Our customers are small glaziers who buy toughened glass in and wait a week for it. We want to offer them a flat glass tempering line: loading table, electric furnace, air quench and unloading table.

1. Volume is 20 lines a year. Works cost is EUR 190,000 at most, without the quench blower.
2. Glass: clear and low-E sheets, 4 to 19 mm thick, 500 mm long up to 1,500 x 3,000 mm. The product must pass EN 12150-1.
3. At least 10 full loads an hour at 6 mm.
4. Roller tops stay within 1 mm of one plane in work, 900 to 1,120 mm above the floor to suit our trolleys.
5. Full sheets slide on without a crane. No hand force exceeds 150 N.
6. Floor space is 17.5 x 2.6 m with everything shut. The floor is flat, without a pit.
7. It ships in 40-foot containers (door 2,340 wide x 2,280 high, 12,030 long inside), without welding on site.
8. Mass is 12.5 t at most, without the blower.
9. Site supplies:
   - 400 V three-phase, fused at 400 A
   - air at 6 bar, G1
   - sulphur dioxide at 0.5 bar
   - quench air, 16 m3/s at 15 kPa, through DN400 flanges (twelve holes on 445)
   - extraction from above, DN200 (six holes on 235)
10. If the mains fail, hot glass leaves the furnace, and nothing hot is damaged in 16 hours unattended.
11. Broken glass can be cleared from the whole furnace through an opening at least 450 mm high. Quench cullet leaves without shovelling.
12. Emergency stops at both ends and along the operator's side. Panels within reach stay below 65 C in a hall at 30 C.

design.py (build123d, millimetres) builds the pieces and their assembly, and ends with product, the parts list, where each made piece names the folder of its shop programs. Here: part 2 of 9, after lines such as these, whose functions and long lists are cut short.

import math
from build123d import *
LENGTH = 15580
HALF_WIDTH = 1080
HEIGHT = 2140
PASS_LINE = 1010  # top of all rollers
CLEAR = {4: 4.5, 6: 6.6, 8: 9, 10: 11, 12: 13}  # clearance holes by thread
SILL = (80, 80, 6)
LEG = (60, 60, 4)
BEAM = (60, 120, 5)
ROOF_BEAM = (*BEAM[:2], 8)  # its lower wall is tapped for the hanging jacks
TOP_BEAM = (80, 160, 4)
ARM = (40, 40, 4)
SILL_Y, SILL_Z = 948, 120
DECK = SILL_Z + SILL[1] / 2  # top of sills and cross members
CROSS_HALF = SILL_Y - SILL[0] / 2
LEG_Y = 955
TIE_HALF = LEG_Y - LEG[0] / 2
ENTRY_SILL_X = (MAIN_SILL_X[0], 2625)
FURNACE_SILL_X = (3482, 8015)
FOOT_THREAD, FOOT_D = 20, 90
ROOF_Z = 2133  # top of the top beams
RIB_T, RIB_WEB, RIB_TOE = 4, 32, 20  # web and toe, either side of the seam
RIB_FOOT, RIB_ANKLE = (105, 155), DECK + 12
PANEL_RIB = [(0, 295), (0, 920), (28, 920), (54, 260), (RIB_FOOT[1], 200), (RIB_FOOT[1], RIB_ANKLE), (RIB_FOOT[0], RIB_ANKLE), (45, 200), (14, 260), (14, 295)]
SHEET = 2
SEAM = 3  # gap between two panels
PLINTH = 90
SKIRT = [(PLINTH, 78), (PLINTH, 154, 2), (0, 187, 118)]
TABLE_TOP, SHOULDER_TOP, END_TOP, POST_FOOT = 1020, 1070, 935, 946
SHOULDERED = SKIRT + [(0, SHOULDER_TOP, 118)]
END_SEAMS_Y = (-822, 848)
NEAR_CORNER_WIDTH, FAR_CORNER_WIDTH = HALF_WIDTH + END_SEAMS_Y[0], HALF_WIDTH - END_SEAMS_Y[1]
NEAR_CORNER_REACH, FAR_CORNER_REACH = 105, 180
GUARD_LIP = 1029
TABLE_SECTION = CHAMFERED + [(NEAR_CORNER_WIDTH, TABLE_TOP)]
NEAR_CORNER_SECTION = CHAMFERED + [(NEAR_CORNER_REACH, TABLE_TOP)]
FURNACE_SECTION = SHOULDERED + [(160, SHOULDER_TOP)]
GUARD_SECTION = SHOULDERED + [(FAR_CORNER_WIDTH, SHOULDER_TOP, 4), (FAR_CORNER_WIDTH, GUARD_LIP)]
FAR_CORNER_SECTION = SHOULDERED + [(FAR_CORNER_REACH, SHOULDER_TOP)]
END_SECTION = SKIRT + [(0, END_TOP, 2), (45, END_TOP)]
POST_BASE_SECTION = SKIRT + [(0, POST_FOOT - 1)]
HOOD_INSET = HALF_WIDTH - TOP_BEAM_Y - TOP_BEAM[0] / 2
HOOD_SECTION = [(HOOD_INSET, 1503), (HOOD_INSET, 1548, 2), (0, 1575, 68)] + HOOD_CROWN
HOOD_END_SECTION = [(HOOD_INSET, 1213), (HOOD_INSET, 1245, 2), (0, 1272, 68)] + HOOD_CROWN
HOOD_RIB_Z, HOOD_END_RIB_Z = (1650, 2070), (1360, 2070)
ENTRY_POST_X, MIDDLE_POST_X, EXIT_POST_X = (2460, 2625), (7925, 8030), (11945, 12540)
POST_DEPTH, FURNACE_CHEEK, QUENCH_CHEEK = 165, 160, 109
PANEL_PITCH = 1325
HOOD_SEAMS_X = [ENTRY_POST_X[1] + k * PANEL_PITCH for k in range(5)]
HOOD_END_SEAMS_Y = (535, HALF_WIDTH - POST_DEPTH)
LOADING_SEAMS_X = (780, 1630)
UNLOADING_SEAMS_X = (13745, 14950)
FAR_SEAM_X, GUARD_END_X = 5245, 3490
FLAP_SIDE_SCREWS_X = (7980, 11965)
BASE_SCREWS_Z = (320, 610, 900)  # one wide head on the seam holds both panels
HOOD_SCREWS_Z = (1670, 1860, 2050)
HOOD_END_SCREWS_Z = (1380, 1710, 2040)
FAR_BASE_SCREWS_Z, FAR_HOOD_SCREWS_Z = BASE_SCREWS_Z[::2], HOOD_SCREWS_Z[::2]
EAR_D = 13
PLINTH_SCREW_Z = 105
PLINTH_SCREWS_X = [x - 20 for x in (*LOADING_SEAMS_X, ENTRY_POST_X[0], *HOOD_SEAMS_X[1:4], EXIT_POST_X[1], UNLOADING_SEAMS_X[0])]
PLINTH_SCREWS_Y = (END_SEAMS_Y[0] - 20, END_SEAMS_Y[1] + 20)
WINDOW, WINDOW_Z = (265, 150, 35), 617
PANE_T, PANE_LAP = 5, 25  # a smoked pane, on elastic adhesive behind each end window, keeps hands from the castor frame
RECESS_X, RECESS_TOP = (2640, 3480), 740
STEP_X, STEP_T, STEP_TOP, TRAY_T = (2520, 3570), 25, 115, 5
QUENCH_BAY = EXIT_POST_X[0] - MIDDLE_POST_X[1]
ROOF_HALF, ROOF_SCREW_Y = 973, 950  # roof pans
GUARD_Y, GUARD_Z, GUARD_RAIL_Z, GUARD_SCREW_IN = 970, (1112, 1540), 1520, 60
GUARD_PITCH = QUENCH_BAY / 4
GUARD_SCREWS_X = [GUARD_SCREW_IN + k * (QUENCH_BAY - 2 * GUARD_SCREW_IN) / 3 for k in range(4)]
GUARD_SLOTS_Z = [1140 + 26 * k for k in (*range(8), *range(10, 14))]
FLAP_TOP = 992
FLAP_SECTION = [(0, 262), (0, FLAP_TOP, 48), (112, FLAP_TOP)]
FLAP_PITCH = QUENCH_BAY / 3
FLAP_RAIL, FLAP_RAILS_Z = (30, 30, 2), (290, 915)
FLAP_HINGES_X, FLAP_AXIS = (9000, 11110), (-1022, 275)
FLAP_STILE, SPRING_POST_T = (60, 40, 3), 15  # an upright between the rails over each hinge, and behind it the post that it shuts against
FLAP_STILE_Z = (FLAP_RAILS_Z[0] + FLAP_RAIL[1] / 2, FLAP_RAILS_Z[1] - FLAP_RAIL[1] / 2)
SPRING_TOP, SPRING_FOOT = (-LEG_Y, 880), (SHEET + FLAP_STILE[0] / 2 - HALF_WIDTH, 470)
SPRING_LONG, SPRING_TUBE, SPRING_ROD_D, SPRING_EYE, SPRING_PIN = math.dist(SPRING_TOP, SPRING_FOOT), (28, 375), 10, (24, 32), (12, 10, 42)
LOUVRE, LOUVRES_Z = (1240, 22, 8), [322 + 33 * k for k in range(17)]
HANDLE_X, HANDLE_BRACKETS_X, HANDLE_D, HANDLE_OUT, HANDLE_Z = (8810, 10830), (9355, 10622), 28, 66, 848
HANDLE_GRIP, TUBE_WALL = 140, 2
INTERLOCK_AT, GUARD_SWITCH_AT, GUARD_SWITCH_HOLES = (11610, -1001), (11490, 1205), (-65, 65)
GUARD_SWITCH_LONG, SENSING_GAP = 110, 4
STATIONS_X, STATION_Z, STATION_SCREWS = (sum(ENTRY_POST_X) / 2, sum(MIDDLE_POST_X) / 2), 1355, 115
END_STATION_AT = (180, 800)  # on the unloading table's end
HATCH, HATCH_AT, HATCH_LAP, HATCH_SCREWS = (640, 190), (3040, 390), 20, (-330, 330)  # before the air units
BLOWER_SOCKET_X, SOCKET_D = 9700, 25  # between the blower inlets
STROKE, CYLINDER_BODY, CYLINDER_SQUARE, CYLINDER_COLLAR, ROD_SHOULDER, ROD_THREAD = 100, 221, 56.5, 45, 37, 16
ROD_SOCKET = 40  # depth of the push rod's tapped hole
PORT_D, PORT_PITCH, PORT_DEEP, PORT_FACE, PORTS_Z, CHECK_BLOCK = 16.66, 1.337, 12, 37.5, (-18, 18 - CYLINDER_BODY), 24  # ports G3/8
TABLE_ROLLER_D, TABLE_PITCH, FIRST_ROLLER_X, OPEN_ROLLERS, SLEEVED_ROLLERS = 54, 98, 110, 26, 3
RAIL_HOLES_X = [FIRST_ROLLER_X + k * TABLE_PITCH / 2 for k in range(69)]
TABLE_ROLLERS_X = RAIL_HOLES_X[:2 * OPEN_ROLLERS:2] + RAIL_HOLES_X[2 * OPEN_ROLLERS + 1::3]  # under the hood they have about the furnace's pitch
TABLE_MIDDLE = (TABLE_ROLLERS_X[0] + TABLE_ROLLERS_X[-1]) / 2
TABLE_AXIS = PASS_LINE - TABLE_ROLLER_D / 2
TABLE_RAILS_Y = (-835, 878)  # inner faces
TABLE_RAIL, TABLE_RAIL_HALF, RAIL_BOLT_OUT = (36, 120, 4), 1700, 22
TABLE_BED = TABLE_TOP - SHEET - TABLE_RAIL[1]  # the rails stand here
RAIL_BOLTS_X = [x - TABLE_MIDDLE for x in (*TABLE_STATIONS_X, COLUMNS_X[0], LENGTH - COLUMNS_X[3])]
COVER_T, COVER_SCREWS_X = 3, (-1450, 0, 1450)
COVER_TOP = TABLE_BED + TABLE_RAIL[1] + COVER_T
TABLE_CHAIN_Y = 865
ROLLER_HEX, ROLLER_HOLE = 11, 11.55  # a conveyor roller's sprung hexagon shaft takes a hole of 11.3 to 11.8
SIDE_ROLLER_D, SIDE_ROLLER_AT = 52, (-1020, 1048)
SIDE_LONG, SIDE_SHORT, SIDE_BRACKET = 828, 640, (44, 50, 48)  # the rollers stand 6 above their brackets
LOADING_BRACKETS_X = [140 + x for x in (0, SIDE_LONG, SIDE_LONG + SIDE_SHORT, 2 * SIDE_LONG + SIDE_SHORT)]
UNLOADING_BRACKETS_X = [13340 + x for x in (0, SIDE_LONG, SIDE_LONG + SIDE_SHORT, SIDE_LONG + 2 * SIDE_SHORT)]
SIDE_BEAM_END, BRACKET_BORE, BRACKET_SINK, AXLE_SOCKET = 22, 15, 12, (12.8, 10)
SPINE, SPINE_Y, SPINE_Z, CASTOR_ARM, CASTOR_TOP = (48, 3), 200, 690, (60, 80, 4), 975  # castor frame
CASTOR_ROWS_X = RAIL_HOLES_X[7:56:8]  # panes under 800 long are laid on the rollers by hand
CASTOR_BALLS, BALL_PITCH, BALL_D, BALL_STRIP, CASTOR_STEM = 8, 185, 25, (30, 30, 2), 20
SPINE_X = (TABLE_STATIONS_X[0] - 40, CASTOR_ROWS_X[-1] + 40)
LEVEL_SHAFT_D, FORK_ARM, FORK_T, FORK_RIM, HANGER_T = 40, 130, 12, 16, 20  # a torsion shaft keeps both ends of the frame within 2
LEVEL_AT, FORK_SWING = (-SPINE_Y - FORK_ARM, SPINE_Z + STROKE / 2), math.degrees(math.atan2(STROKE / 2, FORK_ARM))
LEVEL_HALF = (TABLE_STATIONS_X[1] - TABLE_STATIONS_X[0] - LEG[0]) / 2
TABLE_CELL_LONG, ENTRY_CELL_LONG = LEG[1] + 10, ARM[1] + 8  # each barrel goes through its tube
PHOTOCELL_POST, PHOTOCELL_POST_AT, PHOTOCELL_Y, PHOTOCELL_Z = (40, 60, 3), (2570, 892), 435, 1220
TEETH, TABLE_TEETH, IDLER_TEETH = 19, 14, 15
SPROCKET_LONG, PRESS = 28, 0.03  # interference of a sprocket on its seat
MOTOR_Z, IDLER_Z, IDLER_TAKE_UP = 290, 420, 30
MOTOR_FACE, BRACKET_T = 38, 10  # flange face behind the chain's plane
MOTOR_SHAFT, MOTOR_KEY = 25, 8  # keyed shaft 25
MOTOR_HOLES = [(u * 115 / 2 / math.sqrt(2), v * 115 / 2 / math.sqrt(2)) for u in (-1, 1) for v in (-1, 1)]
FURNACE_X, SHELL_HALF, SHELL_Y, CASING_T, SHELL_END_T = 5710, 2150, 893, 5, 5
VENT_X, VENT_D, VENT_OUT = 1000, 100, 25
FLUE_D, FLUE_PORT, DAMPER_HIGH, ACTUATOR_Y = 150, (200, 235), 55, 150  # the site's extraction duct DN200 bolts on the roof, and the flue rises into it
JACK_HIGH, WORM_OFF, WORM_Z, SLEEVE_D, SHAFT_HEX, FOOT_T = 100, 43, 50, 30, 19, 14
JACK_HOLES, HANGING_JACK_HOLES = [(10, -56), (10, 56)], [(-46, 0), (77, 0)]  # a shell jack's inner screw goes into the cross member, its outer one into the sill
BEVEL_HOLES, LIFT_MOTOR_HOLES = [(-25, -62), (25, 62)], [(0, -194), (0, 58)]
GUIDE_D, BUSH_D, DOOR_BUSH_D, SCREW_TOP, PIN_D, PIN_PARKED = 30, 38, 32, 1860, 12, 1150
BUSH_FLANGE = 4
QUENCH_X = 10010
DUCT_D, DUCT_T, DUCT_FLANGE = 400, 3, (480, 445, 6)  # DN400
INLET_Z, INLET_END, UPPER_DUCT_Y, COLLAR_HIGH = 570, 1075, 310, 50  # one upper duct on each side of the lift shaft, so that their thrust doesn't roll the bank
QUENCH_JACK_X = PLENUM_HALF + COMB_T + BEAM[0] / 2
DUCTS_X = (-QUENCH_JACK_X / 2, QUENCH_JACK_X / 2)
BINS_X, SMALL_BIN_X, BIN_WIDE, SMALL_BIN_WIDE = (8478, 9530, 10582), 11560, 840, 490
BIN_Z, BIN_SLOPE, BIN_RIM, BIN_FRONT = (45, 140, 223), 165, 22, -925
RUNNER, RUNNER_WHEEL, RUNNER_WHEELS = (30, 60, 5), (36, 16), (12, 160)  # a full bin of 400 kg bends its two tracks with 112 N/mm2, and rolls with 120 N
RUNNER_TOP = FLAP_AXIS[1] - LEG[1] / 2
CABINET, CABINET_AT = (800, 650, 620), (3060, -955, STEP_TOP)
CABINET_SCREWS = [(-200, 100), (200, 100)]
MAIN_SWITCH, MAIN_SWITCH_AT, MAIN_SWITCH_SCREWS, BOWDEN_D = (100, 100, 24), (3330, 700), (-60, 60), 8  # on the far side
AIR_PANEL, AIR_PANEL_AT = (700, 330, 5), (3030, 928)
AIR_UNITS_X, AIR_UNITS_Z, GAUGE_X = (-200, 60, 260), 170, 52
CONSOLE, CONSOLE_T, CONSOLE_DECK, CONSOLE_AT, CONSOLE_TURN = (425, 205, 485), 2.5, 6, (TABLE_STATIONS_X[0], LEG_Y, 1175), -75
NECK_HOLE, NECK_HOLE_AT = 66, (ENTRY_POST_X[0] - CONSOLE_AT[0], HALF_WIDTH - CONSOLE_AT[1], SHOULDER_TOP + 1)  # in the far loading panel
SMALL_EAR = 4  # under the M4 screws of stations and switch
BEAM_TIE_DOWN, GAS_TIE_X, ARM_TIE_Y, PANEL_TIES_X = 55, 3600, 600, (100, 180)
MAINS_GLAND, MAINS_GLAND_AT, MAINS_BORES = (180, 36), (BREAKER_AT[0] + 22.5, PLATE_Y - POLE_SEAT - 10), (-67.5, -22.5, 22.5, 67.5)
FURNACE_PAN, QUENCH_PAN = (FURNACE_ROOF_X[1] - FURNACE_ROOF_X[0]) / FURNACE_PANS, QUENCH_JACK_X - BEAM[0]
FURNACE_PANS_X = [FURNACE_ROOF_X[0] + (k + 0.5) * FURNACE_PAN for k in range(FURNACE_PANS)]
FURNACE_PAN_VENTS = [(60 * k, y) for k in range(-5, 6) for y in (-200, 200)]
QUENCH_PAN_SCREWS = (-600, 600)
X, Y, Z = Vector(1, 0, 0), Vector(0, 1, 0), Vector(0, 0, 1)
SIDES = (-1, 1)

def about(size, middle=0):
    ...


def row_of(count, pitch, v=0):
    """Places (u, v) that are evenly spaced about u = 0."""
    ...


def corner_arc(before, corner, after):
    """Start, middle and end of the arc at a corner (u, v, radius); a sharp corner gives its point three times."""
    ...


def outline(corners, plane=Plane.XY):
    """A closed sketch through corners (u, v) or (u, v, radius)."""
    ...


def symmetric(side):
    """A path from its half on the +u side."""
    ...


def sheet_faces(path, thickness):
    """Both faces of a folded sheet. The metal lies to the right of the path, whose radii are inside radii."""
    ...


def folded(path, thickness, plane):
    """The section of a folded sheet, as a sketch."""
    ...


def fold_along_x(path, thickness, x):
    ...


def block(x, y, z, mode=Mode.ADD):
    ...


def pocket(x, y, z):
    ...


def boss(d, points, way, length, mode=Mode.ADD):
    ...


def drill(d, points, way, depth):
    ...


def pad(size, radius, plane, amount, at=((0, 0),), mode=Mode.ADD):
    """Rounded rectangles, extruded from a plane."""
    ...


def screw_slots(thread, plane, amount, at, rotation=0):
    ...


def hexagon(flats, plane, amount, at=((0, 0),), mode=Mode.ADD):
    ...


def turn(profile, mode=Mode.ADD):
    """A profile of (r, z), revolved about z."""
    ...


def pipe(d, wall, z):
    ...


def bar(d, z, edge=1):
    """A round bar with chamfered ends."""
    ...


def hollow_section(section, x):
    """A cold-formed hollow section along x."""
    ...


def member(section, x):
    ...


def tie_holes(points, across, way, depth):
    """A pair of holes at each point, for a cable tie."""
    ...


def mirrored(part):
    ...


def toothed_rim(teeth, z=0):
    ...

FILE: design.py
def make_roof_beam():
    holes = [u for u, _ in HANGING_JACK_HOLES] + [WORM_OFF - v for _, v in LIFT_MOTOR_HOLES]
    with BuildPart() as piece:
        hollow_section(ROOF_BEAM, about(2 * TIE_HALF))
        drill(10, [(y, 0, -BEAM[1] / 2) for y in holes], Z, ROOF_BEAM[2])
    return piece.part


def make_bin_runner():
    """Hangs under the bin beams by its short leg, which keeps cullet off the wheels. The bin's rim rolls on them."""
    (wide, high, wall), (d, thick) = RUNNER, RUNNER_WHEEL
    axles = [(y, BIN_Z[2] - RUNNER_TOP - d / 2) for y, _ in row_of(*RUNNER_WHEELS)]
    with BuildPart() as piece:
        extrude(outline([(0, 0), (wide, 0), (wide, -wall), (wall, -wall), (wall, -high), (0, -high)], Plane.XZ), amount=LEG_Y + LEG[0] / 2, both=True)
        boss(12, [(wall, *axle) for axle in axles], X, 7)
        boss(d, [(wall + 7, *axle) for axle in axles], X, thick)
    return piece.part


def rib(shape, screws, toe=RIB_TOE, back=((-RIB_WEB, 200),)):
    """A folded angle or channel behind a seam; shape is its web as (inset, height)."""
    with BuildPart() as piece:
        extrude(folded([(toe, SHEET), (-RIB_WEB, SHEET, RIB_T), *back], RIB_T, Plane.XY), amount=HEIGHT, dir=Z)
        extrude(outline(shape, Plane.YZ), amount=2 * RIB_WEB, both=True, mode=Mode.INTERSECT)
        drill(6, [(0, SHEET, z) for z in screws], Y, RIB_T)
    return piece.part


def base_rib(toe, way):
    """Its foot is folded toward way, along x."""
    heel = RIB_T / 2 - RIB_WEB + way * RIB_T / 2
    foot = [(heel + way * 20, DECK + RIB_T), (heel, DECK + RIB_T, RIB_T), (heel, RIB_ANKLE)]
    with BuildPart() as piece:
        add(rib(PANEL_RIB, BASE_SCREWS_Z, toe))
        extrude(folded(foot[::-way], RIB_T, Plane.XZ.offset(-RIB_FOOT[0])), amount=RIB_FOOT[1] - RIB_FOOT[0], dir=Y)
    return piece.part


def make_panel_rib():
    return base_rib(RIB_TOE, -1)


def make_flap_stop_rib():
    return mirrored(base_rib(2 * RIB_TOE, 1))


def hood_rib(span, screws):
    shape = [(0, span[0]), (0, span[1]), (HOOD_INSET, span[1]), (HOOD_INSET, ROOF_Z - TOP_BEAM[1]), (HOOD_INSET - 12, ROOF_Z - TOP_BEAM[1]), (35, span[0])]
    return rib(shape, screws, back=[(-RIB_WEB, HOOD_INSET, RIB_T), (RIB_TOE, HOOD_INSET)])


def make_hood_rib():
    return hood_rib(HOOD_RIB_Z, HOOD_SCREWS_Z)


def make_hood_end_rib():
    return hood_rib(HOOD_END_RIB_Z, HOOD_END_SCREWS_Z)


def make_cabinet_step():
    """Bridges the gap in the near sill, below the cabinet's doors."""
    with BuildPart() as piece:
        block((0, STEP_X[1] - STEP_X[0]), (-STEP_T, 0), (78, 152))
        pocket([x - STEP_X[0] for x in RECESS_X], (-STEP_T, 0), (STEP_TOP, DECK))
    return piece.part


def make_cabinet_tray():
    with BuildPart() as piece:
        block((ENTRY_SILL_X[1] - CABINET_AT[0], FURNACE_SILL_X[0] - CABINET_AT[0]), (-SILL_Y - SILL[0] / 2 - CABINET_AT[1], CABINET[1]), (-TRAY_T, 0))
        drill(8, [(x, y, 0) for x, y in CABINET_SCREWS], -Z, TRAY_T)
        pad([side + 30 for side in MAINS_GLAND], 10, Plane.XY, -TRAY_T, [MAINS_GLAND_AT], Mode.SUBTRACT)
    return piece.part


def make_levelling_foot():
    with BuildPart() as piece:
        turn([(0, 0), (FOOT_D / 2, 0), (FOOT_D / 2, 7, 4), (16, 17), (FOOT_THREAD / 2, 24), (FOOT_THREAD / 2, DECK), (0, DECK)])
        hexagon(22, Plane.XY.offset(17), 12)
    return piece.part


# ======== Skin. A panel's x runs from its left seam as seen from outside, y is the inset, z the height over the floor.


def seam_edge(x, heights, right):
    """Under each screw head one panel has an ear with the hole and its neighbour a notch, in turn."""
    ears, notches = (heights[::2], heights[1::2]) if right else (heights[1::2], heights[::2])
    boss(EAR_D, [(x, 0, z) for z in ears], Y, SHEET)
    drill(CLEAR[6], [(x, 0, z) for z in ears], Y, SHEET)
    drill(EAR_D + 1, [(x, 0, z) for z in notches], Y, SHEET)


def section_stations(section):
    """Points along a section's outer face, each with the way into the metal: the ends of the flats, and at most every 10 degrees of a wide bend or 45 of a tight one."""
    face = sheet_faces(section, SHEET)[0]
    ways = [(Vector(b[:2]) - Vector(a[:2])).normalized() for a, b in zip(face, face[1:])]
    stations = [(Vector(face[0][:2]) - ways[0], ways[0].cross(Z))]
    for k, (come, go) in enumerate(zip(ways, ways[1:]), 1):
        angle = math.degrees(math.atan2(come.cross(go).Z, come.dot(go)))
        radius = math.copysign(face[k][2], -angle)
        centre = corner_arc(*face[k - 1:k + 2])[0] + come.cross(Z) * radius
        steps = math.ceil(abs(angle) / (10 if abs(radius) > 10 else 45))
        for step in range(steps + 1):
            inward = come.cross(Z).rotate(Axis.Z, angle * step / steps)
            stations.append((centre - inward * radius, inward))
    return stations + [(Vector(face[-1][:2]) + ways[-1], ways[-1].cross(Z))]


def mitre_edge(x, section, reach, right):
    """A corner, cut square to the sheet so that the inner faces meet; it runs straight across beyond reach."""
    way, frames, stations = -1 if right else 1, [], section_stations(section)
    if reach < section[-1][0]:
        stations.insert(next(k for k, (point, _) in enumerate(stations) if point.X > reach), (Vector(reach, max(z for _, z, *_ in section)), -Y))
    for point, inward in stations:
        cut = x + way * (min((point + inward * SHEET).X, reach) + 0.05)
        outer, inner = point - inward * 1.2, point + inward * (SHEET + 1.2)
        frames.append(Wire.make_polygon([(x - way * 5, outer.X, outer.Y), (cut, outer.X, outer.Y), (cut, inner.X, inner.Y), (x - way * 5, inner.X, inner.Y)]))
    add(Solid.make_loft(frames, ruled=True), mode=Mode.SUBTRACT)


def panel_sheet(section, length, screws, left="seam", right="seam"):
    """Each end is a "seam", "plain", or a mitre given by its reach."""
    fold_along_x(section, SHEET, (SEAM / 2, length - SEAM / 2))
    for x, end in ((0, left), (length, right)):
        if end == "seam":
            seam_edge(x, screws, x > 0)
        elif end != "plain":
            mitre_edge(x, section, end, x > 0)


def panel(section, length, screws, left="seam", right="seam"):
    with BuildPart() as piece:
        panel_sheet(section, length, screws, left, right)
    return piece.part


def near_panel(section, start, end, left="seam", right="seam"):
    """A base panel of the operator's side, with the holes for plinth screws and side roller brackets that fall on it."""
    with BuildPart() as piece:
        panel_sheet(section, end - start, BASE_SCREWS_Z, left, right)
        drill(CLEAR[6], [(x - start, PLINTH, PLINTH_SCREW_Z) for x in PLINTH_SCREWS_X if start < x < end], Y, SHEET)
        drill(CLEAR[6], [(x - start, 0, z) for x in FLAP_SIDE_SCREWS_X if start < x < end for z in BASE_SCREWS_Z], Y, SHEET)
        brackets = [x - start for x in LOADING_BRACKETS_X + UNLOADING_BRACKETS_X if start < x < end]
        drill(CLEAR[8], [(x, HALF_WIDTH + SIDE_ROLLER_AT[0], TABLE_TOP) for x in brackets], -Z, SHEET)
    return piece.part


def post_notch(x):
    pocket(x, (-1, 300), (POST_FOOT - 1, SHOULDER_TOP + 1))


def make_first_table_panel():
    return near_panel(TABLE_SECTION, 0, LOADING_SEAMS_X[0], left=NEAR_CORNER_REACH)


def make_second_table_panel():
    return near_panel(TABLE_SECTION, *LOADING_SEAMS_X)


def make_third_table_panel():
    return near_panel(TABLE_SECTION, LOADING_SEAMS_X[1], ENTRY_POST_X[0])


def make_recess_panel():
    start = ENTRY_POST_X[0]
    with BuildPart() as piece:
        add(near_panel(FURNACE_SECTION, start, HOOD_SEAMS_X[1]))
        post_notch((0, ENTRY_POST_X[1] - start + 1))
        pocket([x - start for x in RECESS_X], (-1, 100), (0, RECESS_TOP))
        step = [(PLINTH - 10, 0), (PLINTH - 10, 146), (PLINTH - 2, 168), (100, 168), (100, 0)]  # cut square to the sloping sheet
        extrude(outline(step, Plane.YZ.offset(STEP_X[0] - start - 2)), amount=STEP_X[1] - STEP_X[0] + 4, dir=X, mode=Mode.SUBTRACT)
    return piece.part


def make_recess_reveal():
    with BuildPart() as piece:
        shape = [(PLINTH, STEP_TOP + 1), SKIRT[1][:2], (*SKIRT[2][:2], SKIRT[2][2] + SHEET), (0, RECESS_TOP), (200, RECESS_TOP), (200, STEP_TOP + 1)]
        extrude(outline(shape, Plane.YZ), amount=SHEET, dir=X)
    return piece.part


def make_furnace_panel():
    return near_panel(FURNACE_SECTION, *HOOD_SEAMS_X[1:3])


def make_last_furnace_panel():
    start = HOOD_SEAMS_X[3]
    with BuildPart() as piece:
        add(near_panel(FURNACE_SECTION, start, MIDDLE_POST_X[1], right="plain"))
        post_notch((MIDDLE_POST_X[0] - start - 1, MIDDLE_POST_X[1] - start))
    return piece.part


def make_near_post_panel():
    return near_panel(POST_BASE_SECTION, *EXIT_POST_X, left="plain")


def make_first_unloading_panel():
    return near_panel(TABLE_SECTION, EXIT_POST_X[1], UNLOADING_SEAMS_X[0])


def make_second_unloading_panel():
    return near_panel(TABLE_SECTION, *UNLOADING_SEAMS_X)


def make_last_unloading_panel():
    return near_panel(TABLE_SECTION, UNLOADING_SEAMS_X[1], LENGTH, right=NEAR_CORNER_REACH)


def plain_far_loading_panel():
    return panel(GUARD_SECTION, ENTRY_POST_X[0], FAR_BASE_SCREWS_Z, right=FAR_CORNER_REACH)


def make_far_loading_panel():
    with BuildPart() as piece:
        add(plain_far_loading_panel())
        drill(NECK_HOLE, [NECK_HOLE_AT], -Z, 20)
    return piece.part


def make_far_entry_panel():
    length, switch = FAR_SEAM_X - ENTRY_POST_X[0], Vector(FAR_SEAM_X - MAIN_SWITCH_AT[0], 0, MAIN_SWITCH_AT[1])
    with BuildPart() as piece:
        panel_sheet(GUARD_SECTION, length, FAR_BASE_SCREWS_Z)
        post_notch((FAR_SEAM_X - ENTRY_POST_X[1] - 1, length))
        pocket((0, FAR_SEAM_X - GUARD_END_X), (FURNACE_SECTION[-1][0], HALF_WIDTH), (PASS_LINE, SHOULDER_TOP))
        drill(4, [switch + X * u for u in MAIN_SWITCH_SCREWS], Y, SHEET)
        drill(20, [switch], Y, SHEET)
        pad(HATCH, 15, Plane.XZ, -SHEET, [(FAR_SEAM_X - HATCH_AT[0], HATCH_AT[1])], Mode.SUBTRACT)
        drill(4, [(FAR_SEAM_X - HATCH_AT[0] + u, 0, HATCH_AT[1]) for u in HATCH_SCREWS], Y, SHEET)
    return piece.part


def make_air_hatch():
    """Gauge and flowmeter are read through it."""
    u, v = HATCH_AT[0] - AIR_PANEL_AT[0], DECK + AIR_UNITS_Z - HATCH_AT[1]
    with BuildPart() as piece:
        pad([side + 2 * HATCH_LAP for side in HATCH], HATCH_LAP, Plane.XY, SHEET)
        drill(CLEAR[4], [(x, 0, 0) for x in HATCH_SCREWS], Z, SHEET)
        drill(50, [(u + AIR_UNITS_X[0] + GAUGE_X, v, 0)], Z, SHEET)
        pad((20, 120), 8, Plane.XY, SHEET, [(u + AIR_UNITS_X[2], v + 30)], Mode.SUBTRACT)
    return piece.part


def make_blower_socket():
    with BuildPart() as piece:
        turn([(0, -25), (SOCKET_D / 2 - 0.1, -25), (SOCKET_D / 2 - 0.1, 0), (17, 0), (17, 4), (11.5, 4), (11.5, 22), (9.5, 22), (9.5, 8), (0, 8)])
        block(about(SOCKET_D + 0.8), about(3), (-SHEET - 3, -SHEET - 0.05))  # catches
    return piece.part


def make_far_drive_panel():
    with BuildPart() as piece:
        panel_sheet(FURNACE_SECTION, MIDDLE_POST_X[1] - FAR_SEAM_X, FAR_BASE_SCREWS_Z)
        post_notch((0, MIDDLE_POST_X[1] - MIDDLE_POST_X[0] + 1))
    return piece.part


def make_far_quench_panel():
    with BuildPart() as piece:
        panel_sheet(FURNACE_SECTION, QUENCH_BAY, FAR_BASE_SCREWS_Z)
        drill(DUCT_FLANGE[0] + 10, [(EXIT_POST_X[0] - QUENCH_X - x, 0, INLET_Z) for x in DUCTS_X], Y, SHEET)  # blower inlets
        drill(SOCKET_D, [(EXIT_POST_X[0] - BLOWER_SOCKET_X, 0, INLET_Z)], Y, SHEET)
    return piece.part


def make_far_post_panel():
    return panel(POST_BASE_SECTION, EXIT_POST_X[1] - EXIT_POST_X[0], FAR_BASE_SCREWS_Z)


def make_far_unloading_panel():
    return panel(GUARD_SECTION, LENGTH - EXIT_POST_X[1], FAR_BASE_SCREWS_Z, left=FAR_CORNER_REACH)


def make_end_panel():
    width = END_SEAMS_Y[1] - END_SEAMS_Y[0]
    with BuildPart() as piece:
        panel_sheet(END_SECTION, width, BASE_SCREWS_Z)
        pad(WINDOW[:2], WINDOW[2], Plane.XZ, -SHEET, [(width / 2, WINDOW_Z)], Mode.SUBTRACT)
    return piece.part


def make_window_pane():
    return plate(about(WINDOW[0] + 2 * PANE_LAP), about(WINDOW[1] + 2 * PANE_LAP), (-PANE_T, 0))


def make_near_loading_corner():
    with BuildPart() as piece:
        panel_sheet(NEAR_CORNER_SECTION, NEAR_CORNER_WIDTH, BASE_SCREWS_Z, right=NEAR_CORNER_WIDTH)
        drill(CLEAR[6], [(END_SEAMS_Y[0] - PLINTH_SCREWS_Y[0], PLINTH, PLINTH_SCREW_Z)], Y, SHEET)
    return piece.part


def make_far_loading_corner():
    with BuildPart() as piece:
        panel_sheet(FAR_CORNER_SECTION, FAR_CORNER_WIDTH, BASE_SCREWS_Z, left=FAR_CORNER_WIDTH)
        drill(CLEAR[6], [(HALF_WIDTH - PLINTH_SCREWS_Y[1], PLINTH, PLINTH_SCREW_Z)], Y, SHEET)
        drill(NECK_HOLE, [(HALF_WIDTH - CONSOLE_AT[1], CONSOLE_AT[0], SHOULDER_TOP + 1)], -Z, 20)
    return piece.part


def station_holes(x, z):
    drill(4, [(x, 0, z + s * STATION_SCREWS) for s in SIDES], Y, SHEET)
    drill(20, [(x, 0, z)], Y, SHEET)  # cable


def make_near_unloading_corner():
    with BuildPart() as piece:
        panel_sheet(NEAR_CORNER_SECTION, NEAR_CORNER_WIDTH, BASE_SCREWS_Z, left=NEAR_CORNER_WIDTH)
        station_holes(*END_STATION_AT)
    return piece.part


def make_far_unloading_corner():
    return panel(FAR_CORNER_SECTION, FAR_CORNER_WIDTH, BASE_SCREWS_Z, right=FAR_CORNER_WIDTH)


def make_corner_cheek():
    top, reach = SHOULDER_TOP - SHEET, FAR_CORNER_REACH - 1
    with BuildPart() as piece:
        shape = [(SHEET, END_TOP + 1), (SHEET, top, SHOULDERED[-1][2]), (reach, top), (reach, GUARD_LIP), (73, GUARD_LIP), (73, END_TOP + 1)]
        extrude(outline(shape, Plane.XZ), amount=SHEET / 2, both=True)
    return piece.part


def make_hood_panel():
    return panel(HOOD_SECTION, PANEL_PITCH, HOOD_SCREWS_Z)


def make_quench_hood_panel():
    return panel(HOOD_SECTION, QUENCH_BAY, HOOD_SCREWS_Z)


def make_far_hood_panel():
    return panel(HOOD_SECTION, 2 * PANEL_PITCH, FAR_HOOD_SCREWS_Z)


def make_far_quench_hood_panel():
    return panel(HOOD_SECTION, QUENCH_BAY, FAR_HOOD_SCREWS_Z)


def make_hood_front_panel():
    return panel(HOOD_END_SECTION, 2 * HOOD_END_SEAMS_Y[0], HOOD_END_SCREWS_Z)


def make_hood_front_wing():
    return panel(HOOD_END_SECTION, HOOD_END_SEAMS_Y[1] - HOOD_END_SEAMS_Y[0], HOOD_END_SCREWS_Z)


def make_hood_rear_panel():
    """Its crown runs on to the last roof beam."""
    section = [*HOOD_END_SECTION[:-1], (EXIT_POST_X[1] - QUENCH_X - QUENCH_JACK_X, ROOF_Z + SHEET)]
    return panel(section, 2 * HOOD_END_SEAMS_Y[1], HOOD_END_SCREWS_Z)


def post_cover(span, screws, left, right):
    """A channel round a column. Each side is a cheek of that depth below the hood, or the "corner" of the hood's end."""
    width, top = span[1] - span[0], HEIGHT - 2 * SHEET
    edges = [0 if left == "corner" else SEAM / 2, width if right == "corner" else width - SEAM / 2]
    sides = [[(x, POST_DEPTH - SEAM / 2, 2), (x - s * (HOOD_INSET - 2), POST_DEPTH - SEAM / 2)] if side == "corner" else [(x, side)]
             for s, x, side in zip(SIDES, edges, (left, right))]
    with BuildPart() as piece:
        plan = sides[1][::-1] + [(edges[1], 0, 2), (edges[0], 0, 2)] + sides[0]
        extrude(folded(plan, SHEET, Plane.XY.offset(POST_FOOT)), amount=top - POST_FOOT, dir=Z)
        fold_along_x([(0, top - 5), (0, HEIGHT, 2), (POST_DEPTH, HEIGHT)], SHEET, (edges[0] + 5, edges[1] - 5))
        for s, x, side in zip(SIDES, edges, (left, right)):
            if side == "corner":  # above the return the end face runs on flat to its seam
                above = (HOOD_END_RIB_Z[0] - 10, top)
                pocket((x, x - s * HOOD_INSET), (POST_DEPTH - 8, POST_DEPTH), (above[0] - SHEET, top))
                block((x, x - s * SHEET), (POST_DEPTH - 8, POST_DEPTH - SEAM / 2), above)
                ears, notches = [[(x, POST_DEPTH, z) for z in HOOD_END_SCREWS_Z[k::2]] for k in (s < 0, s > 0)]
                boss(EAR_D, ears, X * -s, SHEET)
                drill(CLEAR[6], ears, X * -s, SHEET)
                drill(EAR_D + 1, notches, X * -s, SHEET)
            else:
                above = (HOOD_RIB_Z[0] - 10, top)
                pocket((x, x - s * 5), (0, side), (above[0] - SHEET, top))
                block((x, x - s * 5), (0, SHEET), above)
                seam_edge(width if s > 0 else 0, screws, s > 0)
    return piece.part


def station_post_cover(span, left, right):
    middle = (span[1] - span[0]) / 2
    with BuildPart() as piece:
        add(post_cover(span, HOOD_SCREWS_Z, left, right))
        station_holes(middle, STATION_Z)
    return piece.part


def make_near_entry_post():
    return station_post_cover(ENTRY_POST_X, "corner", FURNACE_CHEEK)


def make_near_middle_post():
    return station_post_cover(MIDDLE_POST_X, FURNACE_CHEEK, QUENCH_CHEEK)


def make_near_exit_post():
    return post_cover(EXIT_POST_X, HOOD_SCREWS_Z, QUENCH_CHEEK, "corner")


def make_far_entry_post():
    return post_cover(ENTRY_POST_X, FAR_HOOD_SCREWS_Z, FURNACE_CHEEK, "corner")


def make_far_middle_post():
    return post_cover(MIDDLE_POST_X, FAR_HOOD_SCREWS_Z, QUENCH_CHEEK, FURNACE_CHEEK)


def make_far_exit_post():
    return post_cover(EXIT_POST_X, FAR_HOOD_SCREWS_Z, "corner", QUENCH_CHEEK)


def roof_pan(length, vents):
    """Lies on the top beams."""
    half = length / 2 - 1
    with BuildPart() as piece:
        extrude(folded([(-half, -20), (-half, SHEET, 2), (half, SHEET, 2), (half, -20)], SHEET, Plane.XZ), amount=TIE_HALF - 5, both=True)
        block(about(2 * half - 10), about(2 * ROOF_HALF), (0, SHEET))
        if vents:
            pad((12, 300), 2, Plane.XY, SHEET, vents, Mode.SUBTRACT)
    return piece.part


def roof_screw_holes(places):
    drill(CLEAR[6], [(x, s * ROOF_SCREW_Y, 0) for x in places for s in SIDES], Z, SHEET)


def make_furnace_roof_pan():
    with BuildPart() as piece:
        add(roof_pan(FURNACE_PAN, FURNACE_PAN_VENTS))
        roof_screw_holes([0])
    return piece.part


def make_flue_roof_pan():
    (port, circle), flue = FLUE_PORT, FURNACE_X + VENT_X - FURNACE_PANS_X[-1]
    with BuildPart() as piece:
        add(roof_pan(FURNACE_PAN, [(x, y) for x, y in FURNACE_PAN_VENTS if abs(x - flue) > FLUE_D]))
        roof_screw_holes([0])
        drill(port, [(flue, 0, 0)], Z, SHEET)
        with Locations((flue, 0, SHEET)), PolarLocations(circle / 2, 6):
            Hole(CLEAR[6] / 2)
    return piece.part


def make_quench_roof_pan():
    with BuildPart() as piece:
        add(roof_pan(QUENCH_PAN, [(60 * k, y) for k in range(-12, 13) for y in (280, 650)]))
        roof_screw_holes(QUENCH_PAN_SCREWS)
        drill(DUCT_D - 2 * DUCT_T, [(0, -UPPER_DUCT_Y, 0)], Z, SHEET)
        with Locations((0, -UPPER_DUCT_Y, SHEET)), PolarLocations(DUCT_FLANGE[1] / 2, 12, 15):
            Hole(CLEAR[10] / 2)
    return piece.part


def make_quench_guard():
    x, z = GUARD_SWITCH_AT
    slots = [((field + 0.5) * GUARD_PITCH + 308 * k, high) for field in range(4) for k in (-1, 0, 1) for high in GUARD_SLOTS_Z]
    with BuildPart() as piece:
        fold_along_x([(25, GUARD_Z[0]), (0, GUARD_Z[0], 2), (0, GUARD_Z[1])], SHEET, (SEAM / 2, QUENCH_BAY - SEAM / 2))
        screw_slots(6, Plane.XZ, -SHEET, [(u, GUARD_RAIL_Z) for u in GUARD_SCREWS_X])
        drill(4, [(x + u - MIDDLE_POST_X[1], 0, z) for u in GUARD_SWITCH_HOLES], Y, SHEET)
        pad((290, 8), 2, Plane.XZ, -SHEET, slots, Mode.SUBTRACT)
    return piece.part


def louvre():
    """The room under one hood: open along its lower edge, falling to the other three sides."""
    length, width, high = LOUVRE
    with BuildPart() as form:
        extrude(outline([(0, 0), (-high, 0), (0, width)], Plane.YZ), amount=length / 2, both=True)
        extrude(outline([(-length / 2, 0), (length / 2, 0), (length / 2 - high, -high), (high - length / 2, -high)]), amount=width, dir=Z, mode=Mode.INTERSECT)
    return form.part


def plain_flap_sheet():
    with BuildPart() as sheet:
        fold_along_x(FLAP_SECTION, SHEET, about(FLAP_PITCH - SEAM))
    return sheet.part


def make_flap_sheet():
    form = louvre()
    with BuildPart() as piece:
        add(plain_flap_sheet())
        with Locations(*[(0, 0, z) for z in LOUVRES_Z]):
            add(form)
        with Locations(*[(0, SHEET, z) for z in LOUVRES_Z]):
            add(form, mode=Mode.SUBTRACT)
    return piece.part


def make_flap_rail():
    return member(FLAP_RAIL, about(QUENCH_BAY - 60))


def make_flap_stile():
    with BuildPart() as piece:
        hollow_section(FLAP_STILE, FLAP_STILE_Z)
        drill(SPRING_PIN[1], [(SPRING_FOOT[1], 0, -FLAP_STILE[1] / 2)], Z, FLAP_STILE[1])
    return piece.part


def make_flap_spring_post():
    """Stands on the bin beam; its nose is the stop of the shut flap."""
    (front, back), foot = about(LEG[0] - 16, -LEG_Y), RUNNER_TOP + BEAM[1]
    nose, (chin, top) = SPRING_FOOT[0] + FLAP_STILE[0] / 2, about(40, SPRING_TOP[1])
    with BuildPart() as piece:
        extrude(outline([(front, foot), (back, foot), (back, top, 15), (nose, top, 5), (nose, chin, 5), (front, chin - 40, 20)], Plane.YZ), amount=SPRING_POST_T, dir=-X)
        drill(SPRING_PIN[1], [(0, *SPRING_TOP)], -X, SPRING_POST_T)
    return piece.part


def spring_eye(z):
    d, wide = SPRING_EYE
    boss(d, [(-wide / 2, 0, z)], X, wide)
    drill(SPRING_PIN[0] + 0.1, [(-wide / 2, 0, z)], X, wide)


def make_gas_spring_tube():
    """Its eye lies on the x axis; the rod comes out along z."""
    d, long = SPRING_TUBE
    with BuildPart() as piece:
        bar(d, (18, long), 2)
        boss(SPRING_ROD_D, [(0, 0, 0)], Z, 18)
        drill(d - 2 * TUBE_WALL, [(0, 0, 28)], Z, long - 58)
        drill(SPRING_ROD_D + 0.1, [(0, 0, long)], -Z, 30)
        spring_eye(0)
    return piece.part


def make_gas_spring_rod():
    with BuildPart() as piece:
        boss(SPRING_TUBE[0] - 2 * TUBE_WALL - 0.1, [(0, 0, 38)], Z, 35)  # piston
        boss(SPRING_ROD_D, [(0, 0, 38)], Z, SPRING_LONG - 38)
        spring_eye(SPRING_LONG)
    return piece.part


def make_gas_spring_pin():
    """A shoulder screw; its shoulder bears on z = 0."""
    (d, thread_d, thread_long), neck = SPRING_PIN, SPRING_EYE[1] + 0.2
    with BuildPart() as piece:
        turn([(0, -thread_long), (thread_d / 2, -thread_long), (thread_d / 2, 0), (d / 2, 0), (d / 2, neck), (0, neck)])
        hexagon(18, Plane.XY.offset(neck), 8)
    return piece.part


def make_flap_hinge_base():
    reach = -LEG_Y - LEG[0] / 2 - FLAP_AXIS[0]
    with BuildPart() as piece:
        block(about(110), (0, reach), about(40))
        boss(40, [(-55, 0, 0)], X, 110)
        pocket(about(70), (-20, reach - 8), about(40))
        boss(16, [(-35, 0, 0)], X, 70)
    return piece.part


def make_flap_hinge_arm():
    with BuildPart() as piece:
        boss(40, [(-34.9, 0, 0)], X, 69.8)
        extrude(outline([(0, 26), (-26, 26), (-26, 0), (-42, 0), (-42, -60), (-30, -60), (-30, -14), (0, -14)], Plane.YZ), amount=34.9, both=True)  # its tail stops under the beam
        drill(16.1, [(-35, 0, 0)], X, 70)
    return piece.part

def make_handle_bracket():
    with BuildPart() as piece:
        extrude(outline([(HANDLE_OUT, 26), (HANDLE_OUT, 58), (-22, 22, 18), (-22, -22, 18), (18, -22, 18)], Plane.YZ), amount=3, both=True)
        drill(HANDLE_D + 0.2, [(-3, 0, 0)], X, 6)
    return piece.part


def make_flap_handle():
    with BuildPart() as piece:
        pipe(HANDLE_D, TUBE_WALL, (0, HANDLE_X[1] - HANDLE_X[0]))
    return piece.part


def make_handle_end_plate():
    with BuildPart() as piece:
        pad((40, 86), 8, Plane.YZ, 4, [(0, -10)])
    return piece.part


def make_handle_grip():
    with BuildPart() as piece:
        bar(HANDLE_D + 6, (-4, HANDLE_GRIP), 2)
        drill(HANDLE_D - 1, [(0, 0, 0)], Z, HANDLE_GRIP)
    return piece.part


def make_interlock_arm():
    """Its magnet head reaches to the sensing face at the end of the switch."""
    face = GUARD_SWITCH_AT[0] + GUARD_SWITCH_LONG / 2 + SENSING_GAP
    with BuildPart() as piece:
        turn([(8, 0), (30, 0), (30, 42, 8), (19, 42), (19, 125), (14, 125), (14, 260, 4), (0, 260), (0, 120), (8, 115)])
        pad((24, 40), 4, Plane.YZ, face - INTERLOCK_AT[0], [(6, GUARD_SWITCH_AT[1] - FLAP_TOP)])
    return piece.part


def make_guard_switch():
    with BuildPart() as piece:
        pad((150, 60), 5, Plane.XY, SMALL_EAR)
        pad((GUARD_SWITCH_LONG, 60), 5, Plane.XY, 28)
        drill(CLEAR[4], [(x, 0, 0) for x in GUARD_SWITCH_HOLES], Z, SMALL_EAR)
    return piece.part


def cullet_bin(width):
    """Sides and ends are folded up from the floor."""
    floor, knee, rim = BIN_Z
    half, foot, ends, relief = width / 2, width / 2 - BIN_SLOPE, (BIN_FRONT, CROSS_HALF), SHEET + SEAM
    side = [(half + BIN_RIM, rim), (half, rim, 3), (half, knee, 3), (foot, floor, 3)]
    end = [(foot - 4, floor + 8), (half, knee), (half, rim)]
    with BuildPart() as piece:
        section = symmetric(side[::-1])[::-1]
        extrude(folded(section, SHEET, Plane.XZ.offset(-ends[0] - relief)), amount=ends[1] - ends[0] - 2 * relief, dir=Y)
        fold_along_x([(ends[1], floor + 8), (ends[1], floor, 2), (ends[0], floor, 2), (ends[0], floor + 8)], SHEET, about(2 * foot - 8))
        for y in (ends[0], ends[1] - SHEET):
            extrude(outline(end + [(-x, z) for x, z in end[::-1]], Plane.XZ.offset(-y)), amount=SHEET, dir=Y)
            pad((120, 32), 15, Plane.XZ.offset(-y), -SHEET, [(0, rim - 34)], Mode.SUBTRACT)  # grip
    return piece.part


def make_cullet_bin():
    return cullet_bin(BIN_WIDE)


def make_small_cullet_bin():
    return cullet_bin(SMALL_BIN_WIDE)


# ======== Tables


def make_roller_rail():
    """A folded channel; its back, which faces the rollers, lies on y = 0."""
    flange, high, wall = TABLE_RAIL
    with BuildPart() as piece:
        fold_along_x([(flange, 0), (0, 0, wall), (0, high, wall), (flange, high)], wall, about(2 * TABLE_RAIL_HALF))
        hexagon(ROLLER_HOLE, Plane.XZ, -wall, [(x - TABLE_MIDDLE, TABLE_AXIS - TABLE_BED) for x in RAIL_HOLES_X], Mode.SUBTRACT)
        drill(CLEAR[8], [(s * x, RAIL_BOLT_OUT, 0) for x in RAIL_BOLTS_X for s in SIDES], Z, wall)
        drill(8, [(x, RAIL_BOLT_OUT, high) for x in COVER_SCREWS_X], -Z, wall)
    return piece.part


def make_chain_cover():
    """Holds the chain down on the sprockets; its comb keeps fingers from them."""
    comb, axis = END_SEAMS_Y[1] - COVER_T - TABLE_RAILS_Y[1], TABLE_AXIS - TABLE_BED - TABLE_RAIL[1]
    with BuildPart() as piece:
        fold_along_x([(comb, -85), (comb, COVER_T, COVER_T), (TABLE_RAIL[0], COVER_T)], COVER_T, about(2 * TABLE_RAIL_HALF))
        pad((44, 144), 21, Plane.XZ.offset(-comb), -COVER_T, [(x - TABLE_MIDDLE, axis - 50) for x in TABLE_ROLLERS_X], Mode.SUBTRACT)
        screw_slots(8, Plane.XY, COVER_T, [(x, RAIL_BOLT_OUT) for x in COVER_SCREWS_X])
    return piece.part


def make_unloading_chain_cover():
    return mirrored(make_chain_cover())


def roller_shaft(start, end):
    """The fixed part of a conveyor roller between two frame faces."""
    with BuildPart() as piece:
        hexagon(ROLLER_HEX, Plane.XY.offset(start - 9), end - start + 18)
        boss(17, [(0, 0, start + 0.1), (0, 0, end - 20.1)], Z, 20)  # inner rings
    return piece.part


def make_table_roller_shaft():
    return roller_shaft(*TABLE_RAILS_Y)


def make_table_roller():
    start, end, radius, face = TABLE_RAILS_Y[0] + 0.5, TABLE_RAILS_Y[1] - 0.5, TABLE_ROLLER_D / 2, 820
    with BuildPart() as piece:
        turn([(8.55, start), (18, start), (18, start + 4), (radius, start + 4), (radius, face), (17, face), (17, end), (8.55, end),
              (8.55, face - 20), (23, face - 20), (23, start + 24), (8.55, start + 24)])
        toothed_rim(TABLE_TEETH, TABLE_CHAIN_Y)
        drill(17.1, [(0, 0, face)], Z, end - face)
    return piece.part


def side_roller(pitch):
    half, radius = (pitch - SIDE_BRACKET[0]) / 2 - 0.5, SIDE_ROLLER_D / 2
    side = [(23, half - 24), (8.55, half - 24), (8.55, half), (18, half), (18, half - 3), (radius, half - 3, 3)]
    with BuildPart() as piece:
        turn(side + [(corner[0], -corner[1], *corner[2:]) for corner in side[::-1]])
    return piece.part


def make_long_side_roller():
    return side_roller(SIDE_LONG)


def make_long_side_roller_shaft():
    return roller_shaft(*about(SIDE_LONG - SIDE_BRACKET[0]))


def make_short_side_roller():
    return side_roller(SIDE_SHORT)


def make_short_side_roller_shaft():
    return roller_shaft(*about(SIDE_SHORT - SIDE_BRACKET[0]))


def make_side_roller_bracket():
    long, wide, high = SIDE_BRACKET
    with BuildPart() as piece:
        extrude(outline([(-wide / 2, 0), (wide / 2, 0), (wide / 2, high, 12), (-wide / 2, high, 12)], Plane.YZ), amount=long / 2, both=True)
        for s in SIDES:
            drill(AXLE_SOCKET[0], [(s * long / 2, 0, SIDE_ROLLER_AT[1] - TABLE_TOP)], X * -s, AXLE_SOCKET[1])
        with Locations((0, 0, high)):
            CounterBoreHole(CLEAR[8] / 2, BRACKET_BORE / 2, BRACKET_SINK)
    return piece.part


def make_castor_spine():
    d, wall = SPINE
    with BuildPart() as piece:
        boss(d, [(SPINE_X[0], 0, 0)], X, SPINE_X[1] - SPINE_X[0])
        drill(d - 2 * wall, [(SPINE_X[0], 0, 0)], X, SPINE_X[1] - SPINE_X[0])
        drill(CASTOR_STEM, [(x, 0, d / 2) for x in CASTOR_ROWS_X], -Z, d)
    return piece.part


def make_castor_arm():
    """Joins a push rod to both spines."""
    wide, high, _ = CASTOR_ARM
    with BuildPart() as piece:
        hollow_section(CASTOR_ARM, about(2 * SPINE_Y + 100))
        drill(GUIDE_D, [(0, 0, high / 2)], -Z, high)
        drill(SPINE[0], [(s * SPINE_Y, -wide / 2, 0) for s in SIDES], Y, wide)
    return piece.part


def make_ball_castor():
    """A strip of balls that rises between two rollers; the spines' axes lie on z = 0."""
    top, balls = CASTOR_TOP - SPINE_Z, row_of(CASTOR_BALLS, BALL_PITCH)
    strip = top - BALL_D - BALL_STRIP[1] / 2
    with BuildPart() as piece:
        with Locations((0, 0, strip)):
            add(member(BALL_STRIP, about(2 * balls[-1][0] + 60)))
        boss(CASTOR_STEM, [(s * SPINE_Y, 0, -30) for s in SIDES], Z, strip - BALL_STRIP[1] / 2 + 30)
        boss(BALL_D + 4, [(*ball, top - BALL_D - 1) for ball in balls], Z, 18)
        with Locations(*[(*ball, top - BALL_D / 2) for ball in balls]):
            Sphere(BALL_D / 2, rotation=(0, 90, 0))
    return piece.part


def make_levelling_shaft():
    with BuildPart() as piece:
        Cylinder(LEVEL_SHAFT_D / 2, 2 * LEVEL_HALF - 2)
    return piece.part


def make_levelling_fork():
    """Its jaws, which point along x, straddle the near spine."""
    gap, reach = SPINE[0] + 0.5, math.hypot(FORK_ARM, STROKE / 2) + 20
    half = gap / 2 + FORK_RIM
    with BuildPart() as piece:
        extrude(outline([(-half, -half, 30), (reach, -half, 8), (reach, half, 8), (-half, half, 30)]), amount=FORK_T / 2, both=True)
        with BuildSketch():
            with Locations((reach, 0)):
                SlotCenterToCenter(2 * (reach - FORK_ARM + 3), gap)
        extrude(amount=FORK_T / 2, both=True, mode=Mode.SUBTRACT)
        Hole(LEVEL_SHAFT_D / 2)
    return piece.part


def make_hanger_bearing():
    """Welded to a bearer's side; its shank points along y."""
    with BuildPart() as piece:
        Cylinder(LEVEL_SHAFT_D / 2 + 14, HANGER_T)
        block(about(50), (0, TABLE_BED - 12 - LEVEL_AT[1]), about(HANGER_T))
        Hole(LEVEL_SHAFT_D / 2 + 0.1)
    return piece.part


def make_push_rod():
    with BuildPart() as piece:
        bar(GUIDE_D, (0, 434))
        drill(ROD_THREAD, [(0, 0, 0)], Z, ROD_SOCKET)  # rod thread M16x1.5
    return piece.part


def bush(bore, seat, length, flange=BUSH_FLANGE):
    outside = seat + 2 * PRESS
    with BuildPart() as piece:
        turn([(bore / 2 + 0.05, -length), (outside / 2, -length), (outside / 2, 0), (outside / 2 + 3, 0), (outside / 2 + 3, flange), (bore / 2 + 0.05, flange)])
    return piece.part


def make_push_rod_bush():
    return bush(GUIDE_D, BUSH_D, LEG[1])


def make_cylinder_body():
    """The front face lies on z = 0; the rod points to +z."""
    with BuildPart() as piece:
        pad((72, 72), 12, Plane.XY, -CYLINDER_BODY)
        for z in (0, 36 - CYLINDER_BODY):
            pad((2 * PORT_FACE, 2 * PORT_FACE), 7, Plane.XY.offset(z), -36)
        drill(PORT_D, [(0, PORT_FACE, z) for z in PORTS_Z], -Y, PORT_DEEP)
        boss(CYLINDER_COLLAR, [(0, 0, 0)], Z, 27)
        drill(63, [(0, 0, -36)], -Z, CYLINDER_BODY - 72)
        drill(20.1, [(0, 0, 27)], -Z, 64)
        drill(8, [(u, v, z) for u in about(CYLINDER_SQUARE) for v in about(CYLINDER_SQUARE) for z in (-16, -CYLINDER_BODY)], Z, 16)
    return piece.part


def make_cylinder_rod():
    with BuildPart() as piece:
        back, front = 36 - CYLINDER_BODY, -36 - STROKE
        turn([(0, back), (31.45, back), (31.45, front), (10, front), (10, ROD_SHOULDER), (ROD_THREAD / 2, ROD_SHOULDER), (ROD_THREAD / 2, ROD_SHOULDER + 32), (0, ROD_SHOULDER + 32)])
    return piece.part


def make_pilot_check():
    """Lies on both ports of a door's cylinder, held by two banjo bolts. Air leaves one end only while the other is fed, so the door stays where it is when the air goes."""
    with BuildPart() as piece:
        pad((32, CYLINDER_BODY - 4), 6, Plane.XZ.offset(-PORT_FACE), -CHECK_BLOCK, [(0, -CYLINDER_BODY / 2)])
        boss(PORT_D, [(0, PORT_FACE, z) for z in PORTS_Z], -Y, 9)
        drill(5, [(0, PORT_FACE - 9, z) for z in PORTS_Z], Y, CHECK_BLOCK + 9)
    return piece.part


def make_photocell_post():
    return member(PHOTOCELL_POST, (0, PHOTOCELL_Z + ARM[1] - COVER_TOP))


def make_photocell_arm():
    with BuildPart() as piece:
        hollow_section(ARM, (-30, PHOTOCELL_POST_AT[1] - 20 - PHOTOCELL_Y))
        drill(18, [(0, 0, -ARM[1] / 2)], Z, ARM[1])  # sensor M18
        tie_holes([(ARM_TIE_Y - PHOTOCELL_Y, 0, ARM[1] / 2)], Y, -Z, ARM[2])
    return piece.part


def make_entry_photocell():
    with BuildPart() as piece:
        turn([(0, -ENTRY_CELL_LONG), (9, -ENTRY_CELL_LONG), (9, 0), (22, 0), (22, 34, 20), (0, 34)])
    return piece.part


def make_table_photocell():
    with BuildPart() as piece:
        bar(12, (-TABLE_CELL_LONG, 20))
        hexagon(17, Plane.XY, 4)
    return piece.part


# ======== Chain drives


def make_motor_bracket():
    """The chain runs on y = 0; heights are over the floor."""
    face = BRACKET_T - MOTOR_FACE
    with BuildPart() as piece:
        fold_along_x([(face, IDLER_Z + 30), (face, DECK, 12), (-150, DECK)], BRACKET_T, about(140))
        drill(40, [(0, face, MOTOR_Z)], -Y, BRACKET_T)
        drill(CLEAR[8], [(u, face, MOTOR_Z + v) for u, v in MOTOR_HOLES], -Y, BRACKET_T)
        with BuildSketch(Plane.XZ.offset(-face)):
            with Locations((0, IDLER_Z)):
                SlotCenterToCenter(2 * IDLER_TAKE_UP, CLEAR[12])
        extrude(amount=BRACKET_T, mode=Mode.SUBTRACT)
    return piece.part


def finned_motor(d, plane, length):
    """A three-phase motor along the plane's normal: finned frame, fan cowl and terminal box."""
    with BuildSketch(plane) as frame:
        Circle(0.44 * d)
        with PolarLocations(0.45 * d, 20):
            Rectangle(0.09 * d, 0.025 * d)
    extrude(frame.sketch, amount=0.62 * length)
    boss(d, [plane.from_local_coords((0, 0, 0.62 * length))], plane.z_dir, 0.38 * length)
    pad((0.4 * d, 0.55 * d), 5, plane.offset(0.12 * length), 0.55 * d, [(0.55 * d, 0)])


def gear_case():
    """A helical gear case whose flange face lies on z = 0."""
    turn([(MOTOR_SHAFT / 2 + 0.05, 0), (70, 0), (70, -18), (58, -22), (74, -130), (74, -145), (0, -145), (0, -80), (MOTOR_SHAFT / 2 + 0.05, -80)])
    drill(8, [(u, v, 0) for u, v in MOTOR_HOLES], -Z, 14)


def make_gear_motor():
    with BuildPart() as piece:
        gear_case()
        finned_motor(156, Plane((0, 0, -145), x_dir=X, z_dir=-Z), 245)
        boss(58, [(0, 0, -390)], -Z, 40)  # encoder
    return piece.part


def make_emergency_motor():
    with BuildPart() as piece:
        gear_case()
        turn([(0, -145), (60, -145), (60, -205), (48, -205), (48, -370, 8), (0, -370)])  # clutch and magnet motor
    return piece.part


def make_gear_motor_shaft():
    with BuildPart() as piece:
        bar(MOTOR_SHAFT, (-79.9, MOTOR_FACE + 6))
        block((0, MOTOR_SHAFT / 2 + 3), about(MOTOR_KEY), (14, MOTOR_FACE + 3))
    return piece.part
